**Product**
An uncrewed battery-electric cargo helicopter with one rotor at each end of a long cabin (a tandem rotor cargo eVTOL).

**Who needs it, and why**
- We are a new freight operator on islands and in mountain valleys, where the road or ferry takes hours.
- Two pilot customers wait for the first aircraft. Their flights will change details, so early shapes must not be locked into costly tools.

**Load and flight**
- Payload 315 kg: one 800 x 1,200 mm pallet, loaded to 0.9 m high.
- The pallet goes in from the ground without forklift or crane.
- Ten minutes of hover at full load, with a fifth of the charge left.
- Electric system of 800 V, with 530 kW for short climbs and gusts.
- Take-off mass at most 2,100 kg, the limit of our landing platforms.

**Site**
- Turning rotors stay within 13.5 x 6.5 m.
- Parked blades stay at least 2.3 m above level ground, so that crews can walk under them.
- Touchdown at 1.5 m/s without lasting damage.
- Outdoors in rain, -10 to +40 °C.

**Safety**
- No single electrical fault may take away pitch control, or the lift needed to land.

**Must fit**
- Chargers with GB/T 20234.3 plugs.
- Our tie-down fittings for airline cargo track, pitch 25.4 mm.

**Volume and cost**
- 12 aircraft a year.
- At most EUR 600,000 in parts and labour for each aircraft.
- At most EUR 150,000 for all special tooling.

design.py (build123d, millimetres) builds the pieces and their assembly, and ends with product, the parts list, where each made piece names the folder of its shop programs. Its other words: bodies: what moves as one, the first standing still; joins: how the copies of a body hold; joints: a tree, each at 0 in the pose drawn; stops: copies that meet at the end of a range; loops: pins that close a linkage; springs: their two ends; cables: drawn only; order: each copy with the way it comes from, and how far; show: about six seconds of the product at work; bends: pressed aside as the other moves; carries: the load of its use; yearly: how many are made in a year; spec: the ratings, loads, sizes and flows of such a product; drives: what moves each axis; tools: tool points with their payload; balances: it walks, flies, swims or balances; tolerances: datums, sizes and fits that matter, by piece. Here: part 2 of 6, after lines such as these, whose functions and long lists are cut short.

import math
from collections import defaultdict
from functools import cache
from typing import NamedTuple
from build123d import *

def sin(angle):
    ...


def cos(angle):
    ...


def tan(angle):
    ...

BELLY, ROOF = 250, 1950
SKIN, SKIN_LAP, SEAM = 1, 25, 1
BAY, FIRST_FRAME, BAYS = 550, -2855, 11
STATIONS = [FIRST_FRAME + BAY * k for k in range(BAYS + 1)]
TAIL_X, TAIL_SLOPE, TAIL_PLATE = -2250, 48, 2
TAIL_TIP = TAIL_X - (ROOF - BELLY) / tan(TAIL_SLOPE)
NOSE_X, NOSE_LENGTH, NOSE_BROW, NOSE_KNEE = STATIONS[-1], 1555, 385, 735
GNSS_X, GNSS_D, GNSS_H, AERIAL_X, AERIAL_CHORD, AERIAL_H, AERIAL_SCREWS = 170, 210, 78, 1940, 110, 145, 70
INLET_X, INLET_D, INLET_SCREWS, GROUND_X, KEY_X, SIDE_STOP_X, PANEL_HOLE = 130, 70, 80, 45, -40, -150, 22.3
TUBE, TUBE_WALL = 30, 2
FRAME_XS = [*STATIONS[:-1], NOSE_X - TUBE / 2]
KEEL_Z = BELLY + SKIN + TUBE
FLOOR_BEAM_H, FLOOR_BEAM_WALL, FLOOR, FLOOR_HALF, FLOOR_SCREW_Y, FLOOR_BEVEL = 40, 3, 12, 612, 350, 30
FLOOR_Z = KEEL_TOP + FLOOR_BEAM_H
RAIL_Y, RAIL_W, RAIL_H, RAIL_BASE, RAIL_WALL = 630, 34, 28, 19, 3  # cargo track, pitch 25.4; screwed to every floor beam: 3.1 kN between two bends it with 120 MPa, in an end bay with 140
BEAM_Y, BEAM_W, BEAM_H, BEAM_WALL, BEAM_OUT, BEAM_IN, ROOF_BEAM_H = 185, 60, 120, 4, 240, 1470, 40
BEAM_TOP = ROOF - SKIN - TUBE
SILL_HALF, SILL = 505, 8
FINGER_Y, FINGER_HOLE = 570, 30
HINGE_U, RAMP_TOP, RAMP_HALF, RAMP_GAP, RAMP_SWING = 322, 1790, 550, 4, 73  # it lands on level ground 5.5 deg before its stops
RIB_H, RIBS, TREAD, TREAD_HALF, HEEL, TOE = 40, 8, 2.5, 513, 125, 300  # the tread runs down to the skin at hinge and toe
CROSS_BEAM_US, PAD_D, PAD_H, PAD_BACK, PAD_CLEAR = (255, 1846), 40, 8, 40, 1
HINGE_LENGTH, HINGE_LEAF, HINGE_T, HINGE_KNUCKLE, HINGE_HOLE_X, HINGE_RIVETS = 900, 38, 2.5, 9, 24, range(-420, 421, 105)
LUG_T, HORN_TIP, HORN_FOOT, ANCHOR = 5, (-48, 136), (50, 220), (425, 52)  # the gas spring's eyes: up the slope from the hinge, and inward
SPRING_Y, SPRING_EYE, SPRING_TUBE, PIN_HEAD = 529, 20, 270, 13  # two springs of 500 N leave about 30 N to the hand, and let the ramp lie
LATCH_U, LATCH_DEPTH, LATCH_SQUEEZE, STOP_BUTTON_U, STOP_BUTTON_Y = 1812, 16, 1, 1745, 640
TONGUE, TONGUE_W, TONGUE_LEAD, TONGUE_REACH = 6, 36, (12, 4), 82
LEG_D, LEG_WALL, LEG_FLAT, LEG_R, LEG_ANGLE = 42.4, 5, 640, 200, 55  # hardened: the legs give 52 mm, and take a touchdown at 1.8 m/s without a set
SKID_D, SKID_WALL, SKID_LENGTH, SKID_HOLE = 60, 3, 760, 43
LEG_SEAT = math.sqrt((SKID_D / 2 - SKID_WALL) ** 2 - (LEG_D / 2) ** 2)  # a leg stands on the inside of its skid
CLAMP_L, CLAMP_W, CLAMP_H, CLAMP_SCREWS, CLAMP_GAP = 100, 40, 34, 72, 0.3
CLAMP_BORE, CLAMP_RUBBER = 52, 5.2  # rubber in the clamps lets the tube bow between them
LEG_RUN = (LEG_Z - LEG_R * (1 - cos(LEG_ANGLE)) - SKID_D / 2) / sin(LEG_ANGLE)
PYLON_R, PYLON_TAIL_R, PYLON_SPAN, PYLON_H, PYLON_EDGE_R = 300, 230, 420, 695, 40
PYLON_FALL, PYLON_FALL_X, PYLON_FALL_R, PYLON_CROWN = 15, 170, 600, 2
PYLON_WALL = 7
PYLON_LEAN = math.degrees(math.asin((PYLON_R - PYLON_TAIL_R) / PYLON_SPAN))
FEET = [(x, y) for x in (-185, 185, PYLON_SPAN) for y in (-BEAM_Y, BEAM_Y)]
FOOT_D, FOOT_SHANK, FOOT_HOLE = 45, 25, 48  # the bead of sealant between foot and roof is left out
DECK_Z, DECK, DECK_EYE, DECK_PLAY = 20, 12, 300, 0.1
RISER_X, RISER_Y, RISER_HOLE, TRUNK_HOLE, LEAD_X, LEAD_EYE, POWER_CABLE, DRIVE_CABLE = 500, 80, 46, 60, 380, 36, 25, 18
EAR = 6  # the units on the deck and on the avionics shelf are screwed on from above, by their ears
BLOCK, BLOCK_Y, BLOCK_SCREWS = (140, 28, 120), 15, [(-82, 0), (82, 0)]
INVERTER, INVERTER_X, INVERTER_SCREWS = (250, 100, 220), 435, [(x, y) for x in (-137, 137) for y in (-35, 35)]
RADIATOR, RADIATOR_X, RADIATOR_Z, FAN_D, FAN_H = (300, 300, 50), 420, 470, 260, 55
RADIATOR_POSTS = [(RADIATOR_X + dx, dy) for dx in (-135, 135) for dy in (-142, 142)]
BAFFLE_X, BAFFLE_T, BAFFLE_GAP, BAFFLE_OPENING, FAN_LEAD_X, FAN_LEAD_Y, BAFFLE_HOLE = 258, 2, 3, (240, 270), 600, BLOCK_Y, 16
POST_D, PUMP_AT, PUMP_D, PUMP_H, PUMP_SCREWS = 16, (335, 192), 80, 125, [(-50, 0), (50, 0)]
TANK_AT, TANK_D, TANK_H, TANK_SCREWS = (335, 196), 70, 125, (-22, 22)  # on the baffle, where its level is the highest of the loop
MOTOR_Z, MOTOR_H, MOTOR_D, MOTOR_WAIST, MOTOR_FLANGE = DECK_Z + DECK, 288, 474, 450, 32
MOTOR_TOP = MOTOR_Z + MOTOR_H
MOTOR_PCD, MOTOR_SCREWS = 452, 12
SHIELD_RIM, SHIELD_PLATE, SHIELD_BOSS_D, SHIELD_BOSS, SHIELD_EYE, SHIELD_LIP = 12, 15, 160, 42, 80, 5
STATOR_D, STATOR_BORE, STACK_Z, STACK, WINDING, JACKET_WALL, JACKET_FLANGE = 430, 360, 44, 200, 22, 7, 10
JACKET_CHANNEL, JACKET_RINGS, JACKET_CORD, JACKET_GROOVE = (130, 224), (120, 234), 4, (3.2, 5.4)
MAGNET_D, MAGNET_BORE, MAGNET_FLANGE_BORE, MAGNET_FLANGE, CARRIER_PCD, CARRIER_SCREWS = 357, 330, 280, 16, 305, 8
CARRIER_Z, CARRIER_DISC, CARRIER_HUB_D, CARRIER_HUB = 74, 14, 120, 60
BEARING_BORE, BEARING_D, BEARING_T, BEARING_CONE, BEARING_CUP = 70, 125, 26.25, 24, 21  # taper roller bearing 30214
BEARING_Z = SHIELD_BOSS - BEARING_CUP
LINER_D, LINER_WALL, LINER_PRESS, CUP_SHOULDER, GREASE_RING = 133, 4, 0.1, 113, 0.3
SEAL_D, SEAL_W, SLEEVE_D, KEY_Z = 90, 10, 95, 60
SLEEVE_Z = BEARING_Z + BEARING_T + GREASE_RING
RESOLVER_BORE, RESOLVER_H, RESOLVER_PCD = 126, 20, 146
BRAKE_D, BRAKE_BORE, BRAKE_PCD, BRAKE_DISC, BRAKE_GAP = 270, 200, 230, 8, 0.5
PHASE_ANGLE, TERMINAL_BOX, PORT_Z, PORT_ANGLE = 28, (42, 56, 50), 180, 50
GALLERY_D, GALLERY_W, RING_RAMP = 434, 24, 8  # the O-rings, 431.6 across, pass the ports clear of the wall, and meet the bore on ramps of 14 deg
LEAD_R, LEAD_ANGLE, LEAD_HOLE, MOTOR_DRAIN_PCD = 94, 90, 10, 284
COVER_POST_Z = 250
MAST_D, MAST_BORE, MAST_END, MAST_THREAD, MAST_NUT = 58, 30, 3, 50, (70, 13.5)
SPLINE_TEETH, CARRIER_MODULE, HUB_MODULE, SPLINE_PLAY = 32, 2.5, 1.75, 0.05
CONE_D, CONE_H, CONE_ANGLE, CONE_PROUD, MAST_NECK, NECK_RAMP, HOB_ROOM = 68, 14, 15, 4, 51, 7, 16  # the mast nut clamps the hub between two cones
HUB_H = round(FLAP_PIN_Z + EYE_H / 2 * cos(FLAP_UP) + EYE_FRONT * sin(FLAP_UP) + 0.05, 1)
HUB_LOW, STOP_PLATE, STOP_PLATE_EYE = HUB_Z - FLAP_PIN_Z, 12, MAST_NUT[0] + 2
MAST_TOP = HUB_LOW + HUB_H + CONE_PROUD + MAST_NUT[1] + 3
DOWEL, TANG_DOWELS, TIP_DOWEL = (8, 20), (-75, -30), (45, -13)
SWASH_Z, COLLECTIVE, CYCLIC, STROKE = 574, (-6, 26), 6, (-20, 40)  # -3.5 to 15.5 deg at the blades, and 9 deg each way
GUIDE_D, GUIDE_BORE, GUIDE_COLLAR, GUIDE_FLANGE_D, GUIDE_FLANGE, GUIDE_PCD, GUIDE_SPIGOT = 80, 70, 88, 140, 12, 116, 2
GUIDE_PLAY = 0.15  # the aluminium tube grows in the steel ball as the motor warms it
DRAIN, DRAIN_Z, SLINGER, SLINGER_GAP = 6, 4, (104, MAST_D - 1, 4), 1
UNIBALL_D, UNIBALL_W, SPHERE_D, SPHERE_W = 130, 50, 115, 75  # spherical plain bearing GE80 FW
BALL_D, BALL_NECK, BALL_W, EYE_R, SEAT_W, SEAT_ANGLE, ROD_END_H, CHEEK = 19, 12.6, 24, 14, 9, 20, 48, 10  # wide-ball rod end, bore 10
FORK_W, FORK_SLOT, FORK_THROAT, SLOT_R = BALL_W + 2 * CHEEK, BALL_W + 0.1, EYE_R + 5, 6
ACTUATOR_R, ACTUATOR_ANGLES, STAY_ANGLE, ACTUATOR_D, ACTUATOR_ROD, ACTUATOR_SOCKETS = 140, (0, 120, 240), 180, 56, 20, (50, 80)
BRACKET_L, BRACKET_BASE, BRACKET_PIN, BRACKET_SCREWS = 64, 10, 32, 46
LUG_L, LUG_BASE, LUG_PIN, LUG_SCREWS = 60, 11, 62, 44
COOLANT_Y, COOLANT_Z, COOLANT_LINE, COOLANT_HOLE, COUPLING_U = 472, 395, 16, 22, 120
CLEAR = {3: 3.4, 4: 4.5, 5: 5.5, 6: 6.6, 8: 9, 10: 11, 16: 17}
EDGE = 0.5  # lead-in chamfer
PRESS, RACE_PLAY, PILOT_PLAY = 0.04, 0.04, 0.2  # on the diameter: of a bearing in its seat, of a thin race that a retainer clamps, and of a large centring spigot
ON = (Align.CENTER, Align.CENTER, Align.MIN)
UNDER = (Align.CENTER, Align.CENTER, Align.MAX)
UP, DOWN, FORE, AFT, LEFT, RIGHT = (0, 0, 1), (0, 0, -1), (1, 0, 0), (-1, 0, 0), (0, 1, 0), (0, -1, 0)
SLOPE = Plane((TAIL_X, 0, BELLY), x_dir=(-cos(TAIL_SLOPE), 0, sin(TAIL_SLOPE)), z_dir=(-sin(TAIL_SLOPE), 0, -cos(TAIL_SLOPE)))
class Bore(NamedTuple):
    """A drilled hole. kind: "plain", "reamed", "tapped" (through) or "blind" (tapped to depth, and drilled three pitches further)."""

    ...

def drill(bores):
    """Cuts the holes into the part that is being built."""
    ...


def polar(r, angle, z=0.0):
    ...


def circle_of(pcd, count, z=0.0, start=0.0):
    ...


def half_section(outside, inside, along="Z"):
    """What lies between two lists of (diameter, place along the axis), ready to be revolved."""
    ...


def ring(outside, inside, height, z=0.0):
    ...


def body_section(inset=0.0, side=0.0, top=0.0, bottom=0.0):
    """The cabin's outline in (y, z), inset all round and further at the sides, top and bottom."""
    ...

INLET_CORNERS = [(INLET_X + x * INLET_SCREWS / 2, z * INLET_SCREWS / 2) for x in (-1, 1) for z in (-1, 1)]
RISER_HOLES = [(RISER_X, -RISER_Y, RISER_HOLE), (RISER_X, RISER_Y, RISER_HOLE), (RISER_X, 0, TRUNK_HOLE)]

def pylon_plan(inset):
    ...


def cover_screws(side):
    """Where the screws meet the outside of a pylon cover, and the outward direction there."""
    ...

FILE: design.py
SILL_X = TAIL_X + TAIL_PLATE / sin(TAIL_SLOPE) - (FLOOR_Z - BELLY) / tan(TAIL_SLOPE) + 0.02
SILL_LENGTH = math.floor(STATIONS[1] - SILL_X)


def make_sill_plate():
    """It is welded to the tail plate at the hinge, and lies on the first floor beam."""
    with BuildPart() as sill:
        Box(SILL_LENGTH, 2 * SILL_HALF, SILL, align=(Align.MIN, Align.CENTER, Align.MIN))
    return sill.part


def make_floor_panel():
    """It lifts out between the rails."""
    with BuildPart() as panel:
        with BuildSketch():
            RectangleRounded(2 * BAY - 2 * SEAM, 2 * FLOOR_HALF, 5)
            with GridLocations(BAY, 2 * FLOOR_SCREW_Y, 3, 2):
                Circle(5, mode=Mode.SUBTRACT)
            with Locations((BAY / 2, -FINGER_Y), (BAY / 2, FINGER_Y)):
                Circle(FINGER_HOLE / 2, mode=Mode.SUBTRACT)
        extrude(amount=FLOOR)
    return panel.part


def make_rear_floor_panel():
    """Its rear edge is bevelled to 1 below the sill, so that the pallet slides up on it."""
    edge, drop = SEAM - BAY, FLOOR - SILL + 1
    with BuildPart() as panel:
        add(make_floor_panel())
        with BuildSketch(Plane.XZ):
            Polygon((edge - FLOOR_BEVEL, FLOOR - 2 * drop), (edge + 2 * FLOOR_BEVEL, FLOOR + drop), (edge - FLOOR_BEVEL, FLOOR + drop), align=None)
        extrude(amount=2 * FLOOR_HALF, both=True, mode=Mode.SUBTRACT)
    return panel.part


def make_cargo_rail():
    with BuildPart() as rail:
        with BuildSketch(Plane.YZ.offset(STATIONS[1] - TUBE / 2)):
            Rectangle(RAIL_W, RAIL_H, align=(Align.CENTER, Align.MIN))
            with Locations((0, RAIL_WALL)):
                Rectangle(RAIL_W - 2 * RAIL_WALL, RAIL_BASE - 2 * RAIL_WALL - 1, align=(Align.CENTER, Align.MIN), mode=Mode.SUBTRACT)
            with Locations((0, RAIL_BASE)):
                Rectangle(21, 6, align=(Align.CENTER, Align.MIN), mode=Mode.SUBTRACT)
                Rectangle(14, RAIL_H, align=(Align.CENTER, Align.MIN), mode=Mode.SUBTRACT)
        extrude(amount=NOSE_X - SEAM - STATIONS[1] + TUBE / 2)
        with Locations(*[(x, 0, RAIL_BASE) for x in FRAME_XS[1:]]):
            Cylinder(CLEAR[6] / 2, RAIL_BASE, align=UNDER, mode=Mode.SUBTRACT)
            Cone(3, 6.72, 3.72, align=UNDER, mode=Mode.SUBTRACT)
    return rail.part


# Tail plate and ramp: x runs up the slope, z outward


def make_tail_plate():
    inside = Plane.YZ * body_section(SKIN + 0.2, top=TAIL_PLATE * cos(TAIL_SLOPE))
    with BuildPart() as room:
        extrude(inside, amount=TAIL_TIP - 100)
        split(bisect_by=SLOPE, keep=Keep.BOTTOM)
    with BuildPart() as plate:
        extrude(SLOPE.to_local_coords(room.faces().sort_by(Axis.X)[0]), amount=TAIL_PLATE, dir=DOWN)
        with BuildSketch():
            with Locations(((HINGE_U - RAMP_GAP / 2 + RAMP_TOP) / 2, 0)):
                RectangleRounded(RAMP_TOP - HINGE_U + RAMP_GAP / 2, 2 * RAMP_HALF, 40, mode=Mode.ADD)
            with Locations(*[(HINGE_U - HINGE_HOLE_X, y) for y in HINGE_RIVETS]):
                Circle(2.45)
            with Locations((STOP_BUTTON_U, STOP_BUTTON_Y), (LATCH_U, 0), (COUPLING_U, -COOLANT_Y), (COUPLING_U, COOLANT_Y)):
                Circle(PANEL_HOLE / 2)
        extrude(amount=-TAIL_PLATE, mode=Mode.SUBTRACT)
    return plate.part


def make_ramp_skin():
    with BuildPart() as skin:
        with BuildSketch():
            with Locations(((RAMP_TOP - HINGE_U - RAMP_GAP / 2) / 2, 0)):
                RectangleRounded(RAMP_TOP - HINGE_U - 1.5 * RAMP_GAP, 2 * (RAMP_HALF - RAMP_GAP), 40 - RAMP_GAP)
            with Locations(*[(HINGE_HOLE_X, y) for y in HINGE_RIVETS]):
                Circle(2.45, mode=Mode.SUBTRACT)
        extrude(amount=-TAIL_PLATE)
    return skin.part


RAMP_END = RAMP_TOP - HINGE_U - RAMP_GAP
TREAD_FROM, TREAD_TO = RAMP_GAP / 2 + 2, RAMP_END - 2
HEEL_ANGLE, TOE_ANGLE = (math.degrees(math.atan2(RIB_H, run)) for run in (HEEL, TOE))


def make_ramp_rib():
    """In (up the slope from the hinge, inward from the skin). Its points are cut off where it is 2 high."""
    blunt = 2 / RIB_H
    with BuildPart() as rib:
        with BuildSketch() as side:
            start, end = TREAD_FROM + blunt * HEEL, TREAD_TO - blunt * TOE
            Polygon((start, 0), (end, 0), (end, 2), (TREAD_TO - TOE, RIB_H), (TREAD_FROM + HEEL, RIB_H), (start, 2), align=None)
            fillet(side.vertices().group_by(Axis.Y)[-1], TREAD)
        extrude(amount=LUG_T)
    return rib.part


def make_ramp_tread():
    """z = 0 is the top of the ribs."""
    with BuildPart() as tread:
        with BuildSketch(Plane.XZ):
            with BuildLine():
                heel, toe = Vector(TREAD_FROM, -RIB_H), Vector(TREAD_TO, -RIB_H)
                top = [heel + polar(TREAD, 90 + HEEL_ANGLE), Vector(TREAD_FROM + HEEL - TREAD * tan(HEEL_ANGLE / 2), TREAD),
                       Vector(TREAD_TO - TOE + TREAD * tan(TOE_ANGLE / 2), TREAD), toe + polar(TREAD, 90 - TOE_ANGLE)]
                FilletPolyline(heel, (TREAD_FROM + HEEL, 0), (TREAD_TO - TOE, 0), toe, radius=TREAD)
                FilletPolyline(*top, radius=2 * TREAD)
                Line(heel, top[0])
                Line(toe, top[-1])
            make_face()
        extrude(amount=TREAD_HALF, both=True)
    return tread.part


def spring_lug(corners, *eyes):
    with BuildPart() as lug:
        with BuildSketch() as outline:
            Polygon(*corners, align=None)
            fillet(outline.vertices(), 5)
        extrude(amount=LUG_T)
        drill([Bore((*eye, 0), UP, 6.1, LUG_T) for eye in eyes])
    return lug.part


def make_ramp_horn():
    u, w = HORN_TIP
    return spring_lug([(HORN_FOOT[0], 8), (HORN_FOOT[1], 8), (HORN_FOOT[1], 36), (u + 2, w + 20), (u - 20, w - 2)], HORN_TIP)


def make_spring_anchor():
    u, w = ANCHOR
    foot = TAIL_PLATE + TUBE
    return spring_lug([(u - 40, foot), (u + 40, foot), (u + 12, w + 14), (u - 12, w + 14)], ANCHOR)


KNUCKLE = Vector(0, -HINGE_KNUCKLE / 2)
HORN_OPEN = (Vector(HORN_TIP) - KNUCKLE).rotate(Axis.Z, -RAMP_SWING) + KNUCKLE


def make_ramp_stop():
    """Where the ground falls away by 130, the head of the horn's pin lands on it. It holds the empty ramp only."""
    u, w, foot = round(HORN_OPEN.X), round(HORN_OPEN.Y - PIN_HEAD / 2, 2), TAIL_PLATE + TUBE
    return spring_lug([(u - 35, foot), (u + 45, foot), (u + 16, w), (u - 12, w)])


HINGE_Z, PAD_U = BELLY + HINGE_U * sin(TAIL_SLOPE) - HINGE_KNUCKLE / 2 * cos(TAIL_SLOPE), RAMP_END - PAD_BACK
PAD_RIM = Vector(PAD_U + PAD_D / 2, PAD_H - HINGE_KNUCKLE / 2)  # from the hinge's pin
RAMP_LANDS = round(TAIL_SLOPE + math.degrees(math.asin((HINGE_Z - PAD_CLEAR) / PAD_RIM.length) - math.atan2(PAD_RIM.Y, PAD_RIM.X)), 2)


def make_ramp_pad():
    """The lowered ramp stands on three of these, with its toe 6 above the ground. The latch closes on the middle one."""
    with BuildPart() as pad:
        Cylinder(PAD_D / 2, PAD_H, align=ON)
    return pad.part


def hinge_leaf(side):
    """A leaf of the piano hinge, open flat; the fixed one holds the pin."""
    knuckles = 9
    step, centre = HINGE_LENGTH / knuckles, HINGE_KNUCKLE / 2
    with BuildPart() as leaf:
        with Locations((side * (HINGE_LEAF + centre + 0.5) / 2, 0, 0)):
            Box(HINGE_LEAF - centre - 0.5, HINGE_LENGTH, HINGE_T, align=ON)
        for k in range(side > 0, knuckles, 2):
            y = step * (k + 0.5) - HINGE_LENGTH / 2
            with Locations((side * (centre + 1.5) / 2, y, 0)):
                Box(centre + 0.5, step - 0.4, HINGE_T, align=ON)
            with Locations((0, y, centre)):
                Cylinder(centre, step - 0.4, rotation=(90, 0, 0))
        with Locations((0, 0, centre)):
            Cylinder(2 + 0.05 * (side > 0), HINGE_LENGTH - 0.4, rotation=(90, 0, 0), mode=Mode.SUBTRACT if side > 0 else Mode.ADD)
        drill([Bore((side * HINGE_HOLE_X, y, HINGE_T), DOWN, 4.9, HINGE_T) for y in HINGE_RIVETS])
    return leaf.part


SPRING_SHUT, SPRING_OPEN = math.dist(HORN_TIP, ANCHOR), (HORN_OPEN - ANCHOR).length
SPRING_LANDS = ((Vector(HORN_TIP) - KNUCKLE).rotate(Axis.Z, -RAMP_LANDS) + KNUCKLE - ANCHOR).length


def make_gas_spring_tube():
    with BuildPart() as tube:
        Cylinder(8, SPRING_EYE - 0.4)
        with BuildSketch(Plane.YZ.offset(6)):
            Circle(4)
        extrude(amount=20)
        with BuildSketch(Plane.YZ.offset(20)):
            Circle(9)
        extrude(amount=SPRING_TUBE - 20)
        drill([Bore((SPRING_TUBE, 0, 0), AFT, 8.1, SPRING_TUBE - 30), Bore((0, 0, SPRING_EYE / 2), DOWN, 8.1, SPRING_EYE)])
    return tube.part


def make_gas_spring_rod():
    with BuildPart() as rod:
        Cylinder(8, SPRING_EYE - 0.4)
        with BuildSketch(Plane.YZ.offset(-6)):
            Circle(6)
        extrude(amount=SPRING_TUBE - SPRING_OPEN + 8)
        with BuildSketch(Plane.YZ.offset(-6)):
            Circle(4)
        extrude(amount=SPRING_TUBE - SPRING_SHUT - 50)
        drill([Bore((0, 0, SPRING_EYE / 2), DOWN, 8.1, SPRING_EYE)])
    return rod.part


def make_latch_body():
    """For a panel hole of 22.3."""
    with BuildPart() as body:
        revolve(half_section([(22, 0.1 - LATCH_DEPTH), (22, 0), (34, 0), (34, 5), (32, 6)], [(12, 0.1 - LATCH_DEPTH), (12, 6)]), Axis.Z)
    return body.part


TONGUE_Z = PAD_H - LATCH_SQUEEZE


def make_latch_handle():
    """Its bar lies along the tongue."""
    hub = TONGUE_Z + TONGUE
    with BuildPart() as latch:
        revolve(half_section([(20, -LATCH_DEPTH - 3), (20, -LATCH_DEPTH), (11.9, -LATCH_DEPTH), (11.9, 6.1), (20, 6.1), (20, TONGUE_Z), (11.9, TONGUE_Z), (11.9, hub), (22, hub), (22, hub + 14)],
                             [(0, -LATCH_DEPTH - 3), (0, hub + 14)]), Axis.Z)
        with BuildSketch(Plane.XY.offset(hub + 14)):
            SlotOverall(90, 18)
        extrude(amount=12)
    return latch.part


def make_latch_tongue():
    """It turns over the outside of the ramp: its bevels draw in a ramp that stands 3 ajar, and it stays where it has squeezed the pad."""
    lead, rise = TONGUE_LEAD
    half = [(TONGUE_W / 2 - lead, TONGUE_Z), (TONGUE_W / 2, TONGUE_Z + rise), (TONGUE_W / 2, TONGUE_Z + TONGUE)]
    with BuildPart() as tongue:
        with BuildSketch(Plane.YZ.offset(-TONGUE_REACH)):
            Polygon(*half, *[(-y, z) for y, z in half[::-1]], align=None)
        extrude(amount=TONGUE_REACH + 14)
        Cylinder(11.9 / 2, 50, mode=Mode.SUBTRACT)
    return tongue.part


def panel_unit(behind, *front):
    """A round unit that a nut holds in a panel hole of 22.3; front: its outline outside the panel."""
    with BuildPart() as unit:
        revolve(half_section([(20, -behind), (20, -13), (22, -13), (22, 0), *front], [(0, -behind), (0, front[-1][1])]), Axis.Z)
    return unit.part


def make_master_switch():
    return panel_unit(47, (29.5, 0), (29.5, 11), (18, 14), (18, 22))


def make_ground_socket():
    """With its cap on."""
    return panel_unit(30, (30, 0), (30, 14), (26, 16))


def make_coolant_coupling():
    return panel_unit(25, (32, 0), (32, 8), (24, 8), (24, 26), (20, 28))


INLET_BORES = [Bore((x - INLET_X, y, 0), DOWN, 5, 10, "tapped") for x, y in INLET_CORNERS]


def make_charge_inlet():
    """GB/T 20234.3, with its cap on. z = 0 is the inside of the panel."""
    with BuildPart() as inlet:
        with BuildSketch():
            RectangleRounded(INLET_SCREWS + 20, INLET_SCREWS + 20, 10)
        extrude(amount=-10)
        revolve(half_section([(INLET_D, -75), (INLET_D, 22), (INLET_D - 8, 26)], [(0, -75), (0, 26)]), Axis.Z)
        drill(INLET_BORES)
    return inlet.part


def make_stop_button():
    return panel_unit(47, (29.5, 0), (29.5, 11), (18, 11), (18, 20), (40, 20), (40, 32), (28, 39))


# Landing gear


def make_cross_tube():
    bent = Vector(0, LEG_FLAT + LEG_R * sin(LEG_ANGLE), -LEG_R * (1 - cos(LEG_ANGLE)))
    foot = bent + Vector(0, cos(LEG_ANGLE), -sin(LEG_ANGLE)) * (LEG_RUN + LEG_SEAT)
    other = lambda v: Vector(0, -v.Y, v.Z)
    with BuildPart() as tube:
        with BuildLine() as path:
            Line(other(foot), other(bent))
            TangentArc((0, -LEG_FLAT, 0), other(bent), tangent=RIGHT)
            Line((0, -LEG_FLAT, 0), (0, LEG_FLAT, 0))
            TangentArc((0, LEG_FLAT, 0), bent, tangent=LEFT)
            Line(bent, foot)
        with BuildSketch(Plane(other(foot), z_dir=other(bent) - other(foot))):
            Circle(LEG_D / 2)
            Circle(LEG_D / 2 - LEG_WALL, mode=Mode.SUBTRACT)
        sweep(path=path.wire())
    return tube.part


SKID_BORES = [Bore((x, 0, SKID_D / 2), DOWN, SKID_HOLE, SKID_D / 2) for x in (-BAY / 2, BAY / 2)]


def make_skid():
    with BuildPart() as skid:
        with BuildSketch(Plane.YZ):
            Circle(SKID_D / 2)
            Circle(SKID_D / 2 - SKID_WALL, mode=Mode.SUBTRACT)
        extrude(amount=SKID_LENGTH / 2, both=True)
        drill(SKID_BORES)
    return skid.part


def make_skid_plug():
    """Three barbed ribs grip the tube. They are drawn as it squeezes them, from 1.2 over its bore"""
    with BuildPart() as plug:
        bore = SKID_D - 2 * SKID_WALL
        ribs = [corner for z in (-16, -11, -6) for corner in ((bore - 3, z), (bore, z + 3), (bore, z + 4), (bore - 3, z + 4))]
        revolve(half_section([*ribs, (bore - 3, 0), (SKID_D - 0.4, 0), (SKID_D - 0.4, 3), (SKID_D - 12, 8)], [(0, -16), (0, 8)]), Axis.Z)
    return plug.part


CLAMP_BORES = [Bore((x, 0, CLAMP_H), DOWN, CLEAR[10], CLAMP_H) for x in (-CLAMP_SCREWS / 2, CLAMP_SCREWS / 2)]


def make_gear_clamp():
    """Half a clamp; the pair squeezes its rubber on the cross tube before its faces meet."""
    with BuildPart() as clamp:
        with BuildSketch(Plane.XZ) as side:
            Polygon((-CLAMP_L / 2, CLAMP_GAP), (CLAMP_L / 2, CLAMP_GAP), (CLAMP_L / 2, CLAMP_H), (-CLAMP_L / 2, CLAMP_H), align=None)
            chamfer(side.vertices().group_by(Axis.Y)[-1], 3)
            Circle(CLAMP_BORE / 2, mode=Mode.SUBTRACT)
        extrude(amount=CLAMP_W / 2, both=True)
        drill(CLAMP_BORES)
    return clamp.part


def make_clamp_rubber():
    with BuildPart() as shell:
        with BuildSketch(Plane.XZ):
            Circle(CLAMP_BORE / 2)
            Circle(CLAMP_BORE / 2 - CLAMP_RUBBER, mode=Mode.SUBTRACT)
        extrude(amount=CLAMP_W / 2, both=True)
        split(bisect_by=Plane.XY.offset(1))
    return shell.part


BLOCK_H = KEEL_Z - BELLY
BLOCK_BORES = [Bore((0, 0, 0), UP, 10, BLOCK_H, "tapped")]


def make_gear_block():
    with BuildPart() as block:
        Box(TUBE, TUBE, BLOCK_H, align=ON)
        drill(BLOCK_BORES)
    return block.part


# Roof fittings

AERIAL_BORES = [Bore((x, 0, 0), UP, 5, 10, "blind") for x in (-AERIAL_SCREWS / 2, AERIAL_SCREWS / 2)]


def make_satellite_antenna():
    with BuildPart() as antenna:
        revolve(half_section([(90, 0), (90, 20), (36, 26), (36, GNSS_H - 22), (GNSS_D, GNSS_H - 16), (GNSS_D, GNSS_H - 8), (GNSS_D / 2, GNSS_H)], [(0, 0), (0, GNSS_H)]), Axis.Z)
        drill(AERIAL_BORES)
    return antenna.part


def make_blade_antenna():
    with BuildPart() as antenna:
        for z, x, chord, width in ((0, 0, AERIAL_CHORD, 36), (AERIAL_H, 35, 0.7 * AERIAL_CHORD, 14)):
            with BuildSketch(Plane.XY.offset(z)):
                with Locations((x, 0)):
                    Ellipse(chord / 2, width / 2)
        loft()
        drill(AERIAL_BORES)
    return antenna.part


# Pylon deck and cooling

FOOT_H = ROOF + DECK_Z - BEAM_TOP
FOOT_OUTSIDE = [(FOOT_SHANK - 1.1, -BEAM_H), (FOOT_SHANK - 0.1, EDGE - BEAM_H), (FOOT_SHANK - 0.1, 0), (FOOT_D, 0), (FOOT_D, FOOT_H)]
FOOT_INSIDE = [(CLEAR[16], -BEAM_H), (CLEAR[16], FOOT_H)]


def make_pylon_foot():
    """Its shank keeps the bolt from crushing the drive beam."""
    with BuildPart() as foot:
        revolve(half_section(FOOT_OUTSIDE, FOOT_INSIDE), Axis.Z)
    return foot.part


INVERTER_ATS = [(INVERTER_X, side * RISER_Y) for side in (-1, 1)]
DECK_UNITS = [*[("Inverter", at, INVERTER_SCREWS) for at in INVERTER_ATS], *[("Junction block", (RISER_X, y), BLOCK_SCREWS) for y in (-BLOCK_Y, BLOCK_Y)], ("Coolant pump", PUMP_AT, PUMP_SCREWS)]
DECK_SCREWS = [(x + dx, y + dy) for _, (x, y), screws in DECK_UNITS for dx, dy in screws]
DECK_HOLES = [(x, y, CLEAR[16]) for x, y in FEET] + [(x, y, CLEAR[10]) for x, y, _ in circle_of(MOTOR_PCD, MOTOR_SCREWS)]
DECK_HOLES += [(x, y, CLEAR[8]) for x, y in RADIATOR_POSTS]
DECK_HOLES += [(0, 0, DECK_EYE), (LEAD_X, 0, LEAD_EYE), *RISER_HOLES]
DECK_BORES = [Bore(tuple(at - out * (PYLON_WALL + DECK_PLAY) - Vector(0, 0, DECK_Z)), tuple(-out), 5, 13, "blind") for side in (-1, 1) for at, out in cover_screws(side)[:3]]
DECK_BORES += [Bore((x, y, DECK), DOWN, 8, DECK, "tapped") for x, y in DECK_SCREWS]


def make_drive_deck():
    with BuildPart() as deck:
        with BuildSketch():
            add(pylon_plan(PYLON_WALL + DECK_PLAY))
            for x, y, d in DECK_HOLES:
                with Locations((x, y)):
                    Circle(d / 2, mode=Mode.SUBTRACT)
        extrude(amount=DECK)
        drill(DECK_BORES)
    return deck.part


BAFFLE_Z, BAFFLE_BEND = RADIATOR_Z - BAFFLE_T, BAFFLE_X + 2 * BAFFLE_T
BAFFLE_HALF = math.floor((PYLON_R - PYLON_WALL - BAFFLE_GAP) / cos(PYLON_LEAN) - BAFFLE_BEND * tan(PYLON_LEAN))
BAFFLE_H = math.floor(PYLON_H - PYLON_WALL - BAFFLE_GAP - (BAFFLE_X - PYLON_FALL_X) * tan(PYLON_FALL) - 50 * tan(PYLON_CROWN) - BAFFLE_Z)
BAFFLE_HOLES = [(x, y, CLEAR[8]) for x, y in RADIATOR_POSTS] + [(TANK_AT[0] + dx, TANK_AT[1], CLEAR[8]) for dx in TANK_SCREWS] + [(*TANK_AT, BAFFLE_HOLE)]
BAFFLE_HOLES += [(FAN_LEAD_X, y, BAFFLE_HOLE) for y in (-FAN_LEAD_Y, FAN_LEAD_Y)]

def baffle_floor():
    with BuildSketch() as floor:
        add(pylon_plan(PYLON_WALL + BAFFLE_GAP))
        with Locations((BAFFLE_BEND, 0)):
            Rectangle(PYLON_SPAN, 2 * BAFFLE_HALF, align=(Align.MIN, Align.CENTER), mode=Mode.INTERSECT)
        with Locations((RADIATOR_X, 0)):
            RectangleRounded(*BAFFLE_OPENING, 10, mode=Mode.SUBTRACT)
        for x, y, d in BAFFLE_HOLES:
            with Locations((x, y)):
                Circle(d / 2, mode=Mode.SUBTRACT)
    return floor.sketch


def baffle_wall():
    """In (y, z), from the top of the bend to the cover's crown."""
    eave = BAFFLE_H - BAFFLE_HALF * tan(PYLON_CROWN)
    with BuildSketch() as wall:
        Polygon((-BAFFLE_HALF, 2 * BAFFLE_T), (BAFFLE_HALF, 2 * BAFFLE_T), (BAFFLE_HALF, eave), (0, BAFFLE_H), (-BAFFLE_HALF, eave), align=None)
        fillet([v for v in wall.vertices() if abs(v.Y - eave) < 0.01], PYLON_EDGE_R - PYLON_WALL)
    return wall.sketch


def make_baffle():
    """It parts the fan's hot air from the air that it draws. The foam strip on its edge is left out"""
    with BuildPart() as baffle:
        extrude(baffle_floor(), amount=BAFFLE_T, dir=UP)
        extrude(Plane.YZ.offset(BAFFLE_X) * baffle_wall(), amount=BAFFLE_T, dir=FORE)
        with BuildSketch(Plane.XZ):
            with Locations((BAFFLE_BEND, 2 * BAFFLE_T)):
                Circle(2 * BAFFLE_T)
                Circle(BAFFLE_T, mode=Mode.SUBTRACT)
                Rectangle(2 * BAFFLE_T, 2 * BAFFLE_T, align=(Align.MAX, Align.MAX), mode=Mode.INTERSECT)
        extrude(amount=BAFFLE_HALF, both=True)
    return baffle.part


def end_bores(length, d, depth):
    return [Bore((0, 0, 0), UP, d, depth, "blind"), Bore((0, 0, length), DOWN, d, depth, "blind")]


def rod(d, length, bores):
    with BuildPart() as bar:
        Cylinder(d / 2, length, align=ON)
        chamfer(bar.edges().filter_by(GeomType.CIRCLE), EDGE)
        drill(bores)
    return bar.part


RADIATOR_POST = BAFFLE_Z - MOTOR_Z
RADIATOR_POST_BORES = end_bores(RADIATOR_POST, 8, 20)
COVER_POST = PYLON_R - PYLON_WALL - MOTOR_D / 2 - 0.1
COVER_POST_OUTSIDE = [(7, -10), (8, -9.5), (8, -2.5), (6.2, -2.5), (6.2, 0), (14, 0), (14, COVER_POST)]
COVER_POST_BORES = [Bore((0, 0, COVER_POST), DOWN, 5, 13, "blind")]


def make_radiator_post():
    return rod(POST_D, RADIATOR_POST, RADIATOR_POST_BORES)


def make_cover_post():
    with BuildPart() as post:
        revolve(half_section(COVER_POST_OUTSIDE, [(0, -10), (0, COVER_POST)]), Axis.Z)
        drill(COVER_POST_BORES)
    return post.part


def foot_bores(xs, d):
    return [Bore((x, 0, 0), UP, d, 2 * d, "blind") for x in xs]


def case(size, bores):
    """The case of a bought unit, standing on its tapped holes."""
    with BuildPart() as unit:
        Box(*size, align=ON)
        fillet(unit.edges().filter_by(Axis.Z), min(size) / 10)
        drill(bores)
    return unit.part


def with_ears(body, screws, width, d=8):
    """A bought unit on the plate by which it is screwed down."""
    with BuildPart() as unit:
        add(body)
        with BuildSketch():
            RectangleRounded(2 * screws[-1][0] + 3 * d, width, 8)
        extrude(amount=EAR)
        drill([Bore((x, y, 0), UP, CLEAR[d], EAR) for x, y in screws])
    return unit.part


def make_inverter():
    """Two separate bridges on one cold plate. Their 800 V leads are tails, which go down through deck and roof to plugs in the cabin. Control leads and hoses are on its top."""
    return with_ears(case(INVERTER, []), INVERTER_SCREWS, INVERTER[1])


def make_junction_block():
    return with_ears(case(BLOCK, []), BLOCK_SCREWS, BLOCK[1] - 6)


def make_pump():
    with BuildPart() as pump:
        revolve(half_section([(PUMP_D - 14, 0), (PUMP_D - 14, PUMP_H - 45), (PUMP_D, PUMP_H - 40), (PUMP_D, PUMP_H - 8), (30, PUMP_H)], [(0, 0), (0, PUMP_H)]), Axis.Z)
    return with_ears(pump.part, PUMP_SCREWS, 30)


TANK_BORES = foot_bores(TANK_SCREWS, 8)


def make_coolant_tank():
    with BuildPart() as tank:
        revolve(half_section([(TANK_D, 0), (TANK_D, TANK_H - 22), (36, TANK_H - 12), (36, TANK_H)], [(0, 0), (0, TANK_H)]), Axis.Z)
        drill(TANK_BORES)
    return tank.part


def make_radiator():
    """Core, shroud and fan, sold as one. The fan blows upward; its guard is left out"""
    length, width, height = RADIATOR
    with BuildPart() as radiator:
        Box(length, width + 10, 4, align=ON)
        Box(length - 50, width, height, align=ON)
        Cylinder(FAN_D / 2 - 8, height + FAN_H, align=ON)
        with Locations((0, 0, height + 5)):
            Cylinder(FAN_D / 2 - 12, FAN_H, align=ON, mode=Mode.SUBTRACT)
            Cylinder(45, FAN_H - 8, align=ON)
        with Locations((0, 0, height + FAN_H / 2)):
            with PolarLocations(78, 7):
                Box(72, 50, 2, rotation=(30, 0, 0))
        drill([Bore((x - RADIATOR_X, y, 4), DOWN, CLEAR[8], 4) for x, y in RADIATOR_POSTS])
    return radiator.part


# Motor

SHIELD_OUTSIDE = [(MOTOR_D, 0), (MOTOR_D, SHIELD_RIM), (STATOR_D - PILOT_PLAY, SHIELD_RIM), (STATOR_D - PILOT_PLAY, SHIELD_PLATE - EDGE), (STATOR_D - PILOT_PLAY - 1, SHIELD_PLATE),
                  (SHIELD_BOSS_D + 8, SHIELD_PLATE), (SHIELD_BOSS_D, SHIELD_PLATE + 4), (SHIELD_BOSS_D, SHIELD_BOSS)]
SHIELD_INSIDE = [(SHIELD_EYE, 0), (SHIELD_EYE, SHIELD_LIP), (SEAL_D, SHIELD_LIP), (SEAL_D, BEARING_Z - LINER_WALL - 1), (SEAL_D + 2, BEARING_Z - LINER_WALL),
                 (LINER_D - LINER_PRESS, BEARING_Z - LINER_WALL), (LINER_D - LINER_PRESS, SHIELD_BOSS - 1), (LINER_D + 2, SHIELD_BOSS)]
SHIELD_BORES = [Bore(at, UP, CLEAR[10], SHIELD_RIM) for at in circle_of(MOTOR_PCD, MOTOR_SCREWS)]
SHIELD_BORES += [Bore(at, DOWN, 5, 13, "blind") for at in circle_of(RESOLVER_PCD, 3, SHIELD_BOSS)]
LOWER_SHIELD_BORES = SHIELD_BORES + [Bore(at, UP, CLEAR[6], SHIELD_PLATE) for at in circle_of(BRAKE_PCD, 4, 0, 45)]
LOWER_SHIELD_BORES += [Bore(polar(r, 0), UP, LEAD_HOLE, SHIELD_PLATE) for r in (LEAD_R, BRAKE_PCD / 2)] + [Bore(at, UP, DRAIN, SHIELD_PLATE) for at in circle_of(MOTOR_DRAIN_PCD, 3, 0, 60)]
UPPER_SHIELD_BORES = SHIELD_BORES + [Bore(at, UP, 6, 10, "blind") for at in circle_of(GUIDE_PCD, 6, 0, 30)]
UPPER_SHIELD_BORES += [Bore(polar(ACTUATOR_R + dr * BRACKET_SCREWS / 2, a), UP, 8, SHIELD_PLATE, "tapped") for a in ACTUATOR_ANGLES for dr in (-1, 1)]
UPPER_SHIELD_BORES += [Bore(polar(ACTUATOR_R + dr * LUG_SCREWS / 2, STAY_ANGLE), UP, 6, SHIELD_PLATE, "tapped") for dr in (-1, 1)]
UPPER_SHIELD_BORES += [Bore(polar(LEAD_R, -LEAD_ANGLE), UP, LEAD_HOLE, SHIELD_PLATE)]


def end_shield(bores):
    """z = 0 is its outer face."""
    with BuildPart() as shield:
        revolve(half_section(SHIELD_OUTSIDE, SHIELD_INSIDE), Axis.Z)
        drill(bores)
    return shield.part


def make_lower_shield():
    return end_shield(LOWER_SHIELD_BORES)


def make_upper_shield():
    return end_shield(UPPER_SHIELD_BORES)


HOUSING_LOW, HOUSING_HIGH = SHIELD_RIM, MOTOR_H - SHIELD_RIM - JACKET_FLANGE
WAIST_RAMP = MOTOR_FLANGE + 38
HOUSING_OUTSIDE = [(MOTOR_D, HOUSING_LOW), (MOTOR_D, HOUSING_LOW + MOTOR_FLANGE), (MOTOR_WAIST, HOUSING_LOW + WAIST_RAMP),
                   (MOTOR_WAIST, HOUSING_HIGH - WAIST_RAMP), (MOTOR_D, HOUSING_HIGH - MOTOR_FLANGE), (MOTOR_D, HOUSING_HIGH)]
GALLERY = [(STATOR_D, PORT_Z - GALLERY_W / 2 - RING_RAMP), (GALLERY_D, PORT_Z - GALLERY_W / 2), (GALLERY_D, PORT_Z + GALLERY_W / 2), (STATOR_D, PORT_Z + GALLERY_W / 2 + RING_RAMP)]
HOUSING_INSIDE = [(STATOR_D + 1, HOUSING_LOW), (STATOR_D, HOUSING_LOW + 0.5), *GALLERY, (STATOR_D, HOUSING_HIGH - RING_RAMP), (GALLERY_D, HOUSING_HIGH)]
HOUSING_BORES = [Bore(at, along, 10, 21, "blind") for z, along in ((HOUSING_LOW, UP), (HOUSING_HIGH, DOWN)) for at in circle_of(MOTOR_PCD, MOTOR_SCREWS, z)]
for side in (-1, 1):
    HOUSING_BORES += [Bore(polar(MOTOR_WAIST / 2, side * PORT_ANGLE, PORT_Z), polar(-1, side * PORT_ANGLE), 16, 9, "tapped"),
                      Bore(polar(MOTOR_D / 2, side * 105, COVER_POST_Z), polar(-1, side * 105), 8, 12, "blind")]


def make_motor_housing():
    with BuildPart() as housing:
        revolve(half_section(HOUSING_OUTSIDE, HOUSING_INSIDE), Axis.Z)
        drill(HOUSING_BORES)
    return housing.part


TERMINAL_R, TERMINAL_Z = (MOTOR_D + TERMINAL_BOX[0]) / 2 + 1, HOUSING_HIGH + JACKET_FLANGE - TERMINAL_BOX[2]


def make_stator():
    """Stack and end windings in a jacket, whose coolant channel lies between two O-rings. The upper shield's screws clamp its flange on the housing.
    The windings end in two terminal boxes on that flange, which go down outside the housing; the phase leads are plugged in from below."""
    d, low, high, top = STATOR_D - PILOT_PLAY, STACK_Z, STACK_Z + STACK, HOUSING_HIGH + JACKET_FLANGE
    wound, recess = d - 2 * JACKET_WALL, top - SHIELD_PLATE + SHIELD_RIM - 0.5
    groove = lambda root, start, end: [(d, start), (root, start), (root, end), (d, end)]
    lower, upper = (groove(STATOR_D - 2 * JACKET_GROOVE[0], z - JACKET_GROOVE[1] / 2, z + JACKET_GROOVE[1] / 2) for z in JACKET_RINGS)
    with BuildPart() as stator:
        revolve(half_section([(d - 30, low - WINDING), (wound, low - WINDING + 8), (wound, low + 10), (d - 1, low + 10), (d, low + 10 + EDGE), *lower, *groove(d - 8, *JACKET_CHANNEL), *upper,
                              (d, HOUSING_HIGH), (MOTOR_D, HOUSING_HIGH), (MOTOR_D, top), (STATOR_D, top), (STATOR_D, recess), (wound, recess), (wound, high + WINDING)],
                             [(STATOR_BORE + 14, low - WINDING), (STATOR_BORE + 4, low), (STATOR_BORE, low), (STATOR_BORE, high), (STATOR_BORE + 4, high), (STATOR_BORE + 14, high + WINDING)]), Axis.Z)
        with Locations(*[Rot(0, 0, side * PHASE_ANGLE) * Pos(TERMINAL_R, 0, top) for side in (-1, 1)]):
            Box(*TERMINAL_BOX, align=UNDER)
            Box(TERMINAL_BOX[0] / 2 + 6, TERMINAL_BOX[1], JACKET_FLANGE, align=(Align.MAX, Align.CENTER, Align.MAX))
        drill([Bore(at, UP, CLEAR[10], JACKET_FLANGE) for at in circle_of(MOTOR_PCD, MOTOR_SCREWS, HOUSING_HIGH)])
    return stator.part


def make_jacket_ring():
    """Squeezed by a fifth. Its cord is drawn as an octagon"""
    with BuildPart() as seal:
        with BuildSketch(Plane.XZ):
            with Locations((STATOR_D / 2 - JACKET_GROOVE[0] + JACKET_CORD / 2, 0)):
                RegularPolygon(JACKET_CORD / 2, 8)
        revolve(axis=Axis.Z)
    return seal.part


MAGNET_FLANGE_Z = CARRIER_Z + CARRIER_DISC
MAGNET_BORES = [Bore(at, UP, 10, MAGNET_FLANGE, "tapped") for at in circle_of(CARRIER_PCD, CARRIER_SCREWS, MAGNET_FLANGE_Z)]


def make_magnet_ring():
    low, high = MAGNET_FLANGE_Z, MAGNET_FLANGE_Z + MAGNET_FLANGE
    with BuildPart() as magnets:
        revolve(half_section([(MAGNET_D, STACK_Z), (MAGNET_D, STACK_Z + STACK)],
                             [(MAGNET_BORE, STACK_Z), (MAGNET_BORE, low), (MAGNET_FLANGE_BORE, low), (MAGNET_FLANGE_BORE, high), (MAGNET_BORE, high), (MAGNET_BORE, STACK_Z + STACK)]), Axis.Z)
        drill(MAGNET_BORES)
    return magnets.part


def spline_points(module, play=0.0):
    """Four points up each flank of an involute spline of 20 degrees. With play: the hub's bore, with three, clear of tip and root."""
    pitch = module * SPLINE_TEETH / 2
    base = pitch * cos(20)
    involute = lambda r: math.tan(math.acos(min(base / r, 1))) - math.acos(min(base / r, 1))
    half = lambda r: math.degrees((math.pi * module / 4 + play) / pitch + involute(pitch) - involute(r))
    radii = (pitch - 0.8 * module, pitch, pitch + 1.15 * module) if play else (pitch - 1.25 * module, base, pitch, pitch + module)
    tooth = [(r, -half(r)) for r in radii] + [(r, half(r)) for r in radii[::-1]]
    return [polar(r, 360 * k / SPLINE_TEETH + a)[:2] for k in range(SPLINE_TEETH) for r, a in tooth]


def spline_outline(module, play=0.0):
    with BuildSketch() as teeth:
        Polygon(*spline_points(module, play), align=None)
    return teeth.sketch


def spline_bore(module):
    return module * (SPLINE_TEETH - 1.6) - 0.2


CARRIER_OUTSIDE = [(MAGNET_BORE - PILOT_PLAY, 0), (MAGNET_BORE - PILOT_PLAY, CARRIER_DISC - 1), (MAGNET_BORE - PILOT_PLAY - 2, CARRIER_DISC), (CARRIER_HUB_D + 16, CARRIER_DISC),
                   (CARRIER_HUB_D, CARRIER_DISC + 8), (CARRIER_HUB_D, CARRIER_HUB - 1), (CARRIER_HUB_D - 2, CARRIER_HUB)]
CARRIER_INSIDE = [(spline_bore(CARRIER_MODULE), 0), (spline_bore(CARRIER_MODULE), CARRIER_HUB)]
CARRIER_BORES = [Bore(at, UP, CLEAR[10], CARRIER_DISC) for at in circle_of(CARRIER_PCD, CARRIER_SCREWS)]
CARRIER_BORES += [Bore(at, UP, CLEAR[6], CARRIER_DISC) for at in circle_of(BRAKE_PCD, 4, 0, 45)]
CARRIER_BORES += [Bore(at, UP, 50, CARRIER_DISC) for at in circle_of(BRAKE_PCD, 4)]


def make_rotor_carrier():
    with BuildPart() as carrier:
        revolve(half_section(CARRIER_OUTSIDE, CARRIER_INSIDE), Axis.Z)
        extrude(spline_outline(CARRIER_MODULE, SPLINE_PLAY), amount=CARRIER_HUB, dir=UP, mode=Mode.SUBTRACT)
        drill(CARRIER_BORES)
    return carrier.part


MAST_LOW, SEAT_TOP, COLLAR_Z, HUB_TOP = MOTOR_Z + MAST_END, MOTOR_TOP - MAST_END, MOTOR_Z + CARRIER_Z, HUB_LOW + HUB_H
CONE_SMALL, TEETH_LOW, TEETH_TOP = round(CONE_D - 2 * CONE_H * tan(CONE_ANGLE), 1), HUB_LOW + CONE_H + NECK_RAMP + HOB_ROOM, HUB_TOP - CONE_H - 1
SPLINES = [(CARRIER_MODULE, COLLAR_Z - HOB_ROOM, COLLAR_Z + CARRIER_HUB), (HUB_MODULE, TEETH_LOW, TEETH_TOP)]
COLLAR_D, HEAD_D = (module * (SPLINE_TEETH + 2) for module, _, _ in SPLINES)
MAST_SEAT, CONE_FOOT = BEARING_BORE + PRESS, round(CONE_D + 4 * tan(CONE_ANGLE), 2)
MAST_OUTSIDE = [(BEARING_BORE - 2, MAST_LOW), (MAST_SEAT, MAST_LOW + 2), (MAST_SEAT, COLLAR_Z), (COLLAR_D, COLLAR_Z), (COLLAR_D, COLLAR_Z + CARRIER_HUB),
                (MAST_SEAT, COLLAR_Z + CARRIER_HUB), (MAST_SEAT, SEAT_TOP - 2), (MAST_D, SEAT_TOP + 14), (MAST_D, HUB_LOW - 20), (CONE_FOOT, HUB_LOW - 4), (CONE_FOOT, HUB_LOW - 2),
                (CONE_SMALL, HUB_LOW + CONE_H), (MAST_NECK, HUB_LOW + CONE_H + NECK_RAMP), (MAST_NECK, TEETH_LOW), (HEAD_D, TEETH_LOW + 6), (HEAD_D, TEETH_TOP), (MAST_THREAD, TEETH_TOP),
                (MAST_THREAD, HUB_TOP - 1), (MAST_THREAD - 2.4, HUB_TOP - 1), (MAST_THREAD - 2.4, HUB_TOP + 3), (MAST_THREAD, HUB_TOP + 3), (MAST_THREAD, MAST_TOP - 1.2), (MAST_THREAD - 2.4, MAST_TOP)]
KEY_ZS = (MOTOR_Z + KEY_Z, MOTOR_TOP - KEY_Z)
MAST_BORES = [Bore((MAST_SEAT / 2, 0, z), AFT, DOWEL[0], DOWEL[1] - (SLEEVE_D - BEARING_BORE) / 2 + 0.5, "reamed") for z in KEY_ZS]


def make_mast():
    with BuildPart() as mast:
        revolve(half_section(MAST_OUTSIDE, [(MAST_BORE, MAST_LOW), (MAST_BORE, MAST_TOP)]), Axis.Z)
        for module, low, high in SPLINES:
            with BuildSketch(Plane.XY.offset(low)):
                Circle(COLLAR_D)
                add(spline_outline(module), mode=Mode.SUBTRACT)
            extrude(amount=high - low, mode=Mode.SUBTRACT)
        drill(MAST_BORES)
    return mast.part


def sleeve_outlines(length):
    bore = MAST_SEAT + 0.08
    return [(SLEEVE_D - 1, 0), (SLEEVE_D, 0.5), (SLEEVE_D, length - 0.5), (SLEEVE_D - 1, length)], [(bore + 2, 0), (bore, 1), (bore, length - 1), (bore + 2, length)]


SHORT_SLEEVE, LONG_SLEEVE = CARRIER_Z - SLEEVE_Z, MOTOR_H - SLEEVE_Z - CARRIER_Z - CARRIER_HUB
SLEEVE_BORES = [Bore((SLEEVE_D / 2, 0, KEY_Z - SLEEVE_Z), AFT, DOWEL[0], (SLEEVE_D - BEARING_BORE) / 2 + 1, "reamed")]


def sleeve(length):
    """z = 0 is the end at the bearing. A dowel clocks it on the mast, and the resolver rotor that is bonded over the dowel keeps it in."""
    with BuildPart() as part:
        revolve(half_section(*sleeve_outlines(length)), Axis.Z)
        drill(SLEEVE_BORES)
    return part.part


def make_short_sleeve():
    return sleeve(SHORT_SLEEVE)


def make_long_sleeve():
    """Its length sets the play of the mast bearings."""
    return sleeve(LONG_SLEEVE)


LINER_Z, RESOLVER_Z = BEARING_Z - LINER_WALL, SHIELD_BOSS + LINER_WALL
LINER_OUTSIDE = [(LINER_D - 1, LINER_Z), (LINER_D, LINER_Z + EDGE), (LINER_D, SHIELD_BOSS), (SHIELD_BOSS_D, SHIELD_BOSS), (SHIELD_BOSS_D, RESOLVER_Z)]
LINER_INSIDE = [(CUP_SHOULDER, LINER_Z), (CUP_SHOULDER, BEARING_Z), (BEARING_D - PRESS, BEARING_Z), (BEARING_D - PRESS, RESOLVER_Z - 1), (BEARING_D + 2, RESOLVER_Z)]
LINER_BORES = [Bore(at, DOWN, CLEAR[5], LINER_WALL) for at in circle_of(RESOLVER_PCD, 3, RESOLVER_Z)]


def make_cup_liner():
    """Steel grows as the cup does, so the cup stays tight in a hot motor. Its shoulder leaves room for the cage, and for a puller behind the cup."""
    with BuildPart() as liner:
        revolve(half_section(LINER_OUTSIDE, LINER_INSIDE), Axis.Z)
        drill(LINER_BORES)
    return liner.part


def make_grease_ring():
    """It turns with the cone, and its lip on the cup's face keeps the grease in the bearing. z = 0 is the cone's back."""
    lip = BEARING_CUP - BEARING_T + 0.05
    with BuildPart() as shield:
        revolve(half_section([(120, lip), (120, GREASE_RING)], [(120 - 2 * GREASE_RING, lip), (120 - 2 * GREASE_RING, 0), (BEARING_BORE + 0.2, 0), (BEARING_BORE + 0.2, GREASE_RING)]), Axis.Z)
    return shield.part


def raceway(z):
    """The diameter of the taper bearing's outer raceway."""
    return 103.2 + 2 * z * tan(16)


def make_bearing_cup():
    with BuildPart() as cup:
        revolve(half_section([(BEARING_D - 3, 0), (BEARING_D, 1.5), (BEARING_D, BEARING_CUP)], [(raceway(0), 0), (raceway(BEARING_CUP), BEARING_CUP)]), Axis.Z)
    return cup.part


def make_bearing_cone():
    low = BEARING_T - BEARING_CONE
    with BuildPart() as cone:
        revolve(half_section([(88, low), (raceway(low + 2) - 0.08, low + 2), (raceway(BEARING_CUP) - 0.08, BEARING_CUP), (99, BEARING_CUP + 2), (99, BEARING_T)],
                             [(BEARING_BORE, low), (BEARING_BORE, BEARING_T - 2), (BEARING_BORE + 4, BEARING_T)]), Axis.Z)
    return cone.part


def make_mast_seal():
    with BuildPart() as seal:
        revolve(half_section([(SEAL_D, 0), (SEAL_D, SEAL_W), (SEAL_D - 5, SEAL_W), (SEAL_D - 5, 3), (BEARING_BORE + 6, 3), (BEARING_BORE + 6, SEAL_W - 0.5)],
                             [(BEARING_BORE + 4, 0), (BEARING_BORE + 4, 3), (BEARING_BORE, 7), (BEARING_BORE + 4, SEAL_W - 0.5)]), Axis.Z)
    return seal.part


def drilled_ring(outside, inside, height, bores):
    with BuildPart() as part:
        add(ring(outside, inside, height))
        drill(bores)
    return part.part


BRAKE_H = CARRIER_Z - BRAKE_DISC - BRAKE_GAP - SHIELD_PLATE
RESOLVER_BORES = [Bore(at, UP, CLEAR[5], RESOLVER_H) for at in circle_of(RESOLVER_PCD, 3)]
BRAKE_BORES = [Bore(at, UP, 6, 14, "blind") for at in circle_of(BRAKE_PCD, 4, 0, 45)]
BRAKE_DISC_BORES = [Bore(at, UP, 6, BRAKE_DISC, "tapped") for at in circle_of(BRAKE_PCD, 4, 0, 45)]


def make_hose_barb():
    with BuildPart() as barb:
        revolve(half_section([(16, -8), (16, 0), (16, 7), (16, 28), (14, 32)], [(11, -8), (11, 32)]), Axis.Z)
        with BuildSketch():
            RegularPolygon(11, 6, major_radius=False)
            Circle(5.5, mode=Mode.SUBTRACT)
        extrude(amount=7)
    return barb.part


# Swashplate

GUIDE_STOP = SWASH_Z - MOTOR_TOP - SPHERE_W / 2 + COLLECTIVE[0]
CIRCLIP_Z = SWASH_Z - MOTOR_TOP + SPHERE_W / 2 + COLLECTIVE[1]
GUIDE_H, GUIDE_SEAT, CIRCLIP_GROOVE = CIRCLIP_Z + 9, GUIDE_D - GUIDE_PLAY, (76.5, 2.65)  # DIN 471, 80 x 2.5
GUIDE_OUTSIDE = [(SHIELD_EYE - 1.05, -GUIDE_SPIGOT), (SHIELD_EYE - 0.05, 0.5 - GUIDE_SPIGOT), (SHIELD_EYE - 0.05, 0), (GUIDE_FLANGE_D, 0), (GUIDE_FLANGE_D, GUIDE_FLANGE),
                 (GUIDE_COLLAR + 6, GUIDE_FLANGE), (GUIDE_COLLAR, GUIDE_FLANGE + 3), (GUIDE_COLLAR, GUIDE_STOP), (GUIDE_SEAT, GUIDE_STOP), (GUIDE_SEAT, CIRCLIP_Z),
                 (CIRCLIP_GROOVE[0], CIRCLIP_Z), (CIRCLIP_GROOVE[0], CIRCLIP_Z + CIRCLIP_GROOVE[1]), (GUIDE_SEAT, CIRCLIP_Z + CIRCLIP_GROOVE[1]), (GUIDE_SEAT, GUIDE_H - 1), (GUIDE_SEAT - 2, GUIDE_H)]
GUIDE_INSIDE = [(GUIDE_BORE, -GUIDE_SPIGOT), (GUIDE_BORE, GUIDE_H)]
GUIDE_BORES = [Bore(at, UP, CLEAR[6], GUIDE_FLANGE) for at in circle_of(GUIDE_PCD, 6, 0, 30)]
GUIDE_DRAINS = [Bore(polar(GUIDE_FLANGE_D / 2, a + 60, DRAIN_Z), polar(-1, a + 60), DRAIN, (GUIDE_FLANGE_D - GUIDE_BORE) / 2 + 1) for a in ACTUATOR_ANGLES]


def make_guide_tube():
    """What water gets past the slinger leaves by the drains in its foot."""
    with BuildPart() as guide:
        revolve(half_section(GUIDE_OUTSIDE, GUIDE_INSIDE), Axis.Z)
        drill(GUIDE_BORES + GUIDE_DRAINS)
    return guide.part


def make_rain_slinger():
    """It is stretched on the mast, and roofs the mouth of the guide tube."""
    return ring(*SLINGER)


def make_circlip():
    with BuildPart() as clip:
        with BuildSketch():
            Circle(CIRCLIP_GROOVE[0] / 2 + 6.5)
            Circle(CIRCLIP_GROOVE[0] / 2, mode=Mode.SUBTRACT)
            Rectangle(9.3, GUIDE_D, align=(Align.CENTER, Align.MAX), mode=Mode.SUBTRACT)
        extrude(amount=2.5)
    return clip.part


def make_swash_ball():
    with BuildPart() as ball:
        Sphere(SPHERE_D / 2)
        Box(SPHERE_D, SPHERE_D, SPHERE_W, mode=Mode.INTERSECT)
        Cylinder(GUIDE_D / 2, SPHERE_W, mode=Mode.SUBTRACT)
    return ball.part


def make_swash_socket():
    return ball_seat(SPHERE_D, UNIBALL_D, UNIBALL_W, 15, "Z")


def ring_plan(radius, pin_r, angles):
    """A swashplate ring from above, with an arm for a rod end at each angle."""
    with BuildSketch() as plan:
        Circle(radius)
        with Locations(*[Rot(0, 0, a) for a in angles]):
            RectangleRounded(pin_r + EYE_R, FORK_W, 4, align=(Align.MIN, Align.CENTER))
        fillet([v for v in plan.vertices() if abs(Vector(v).length - radius) < 0.01 and min(abs(Vector(v).rotate(Axis.Z, -a).Y) for a in angles) > 1], 9)
    return plan.sketch
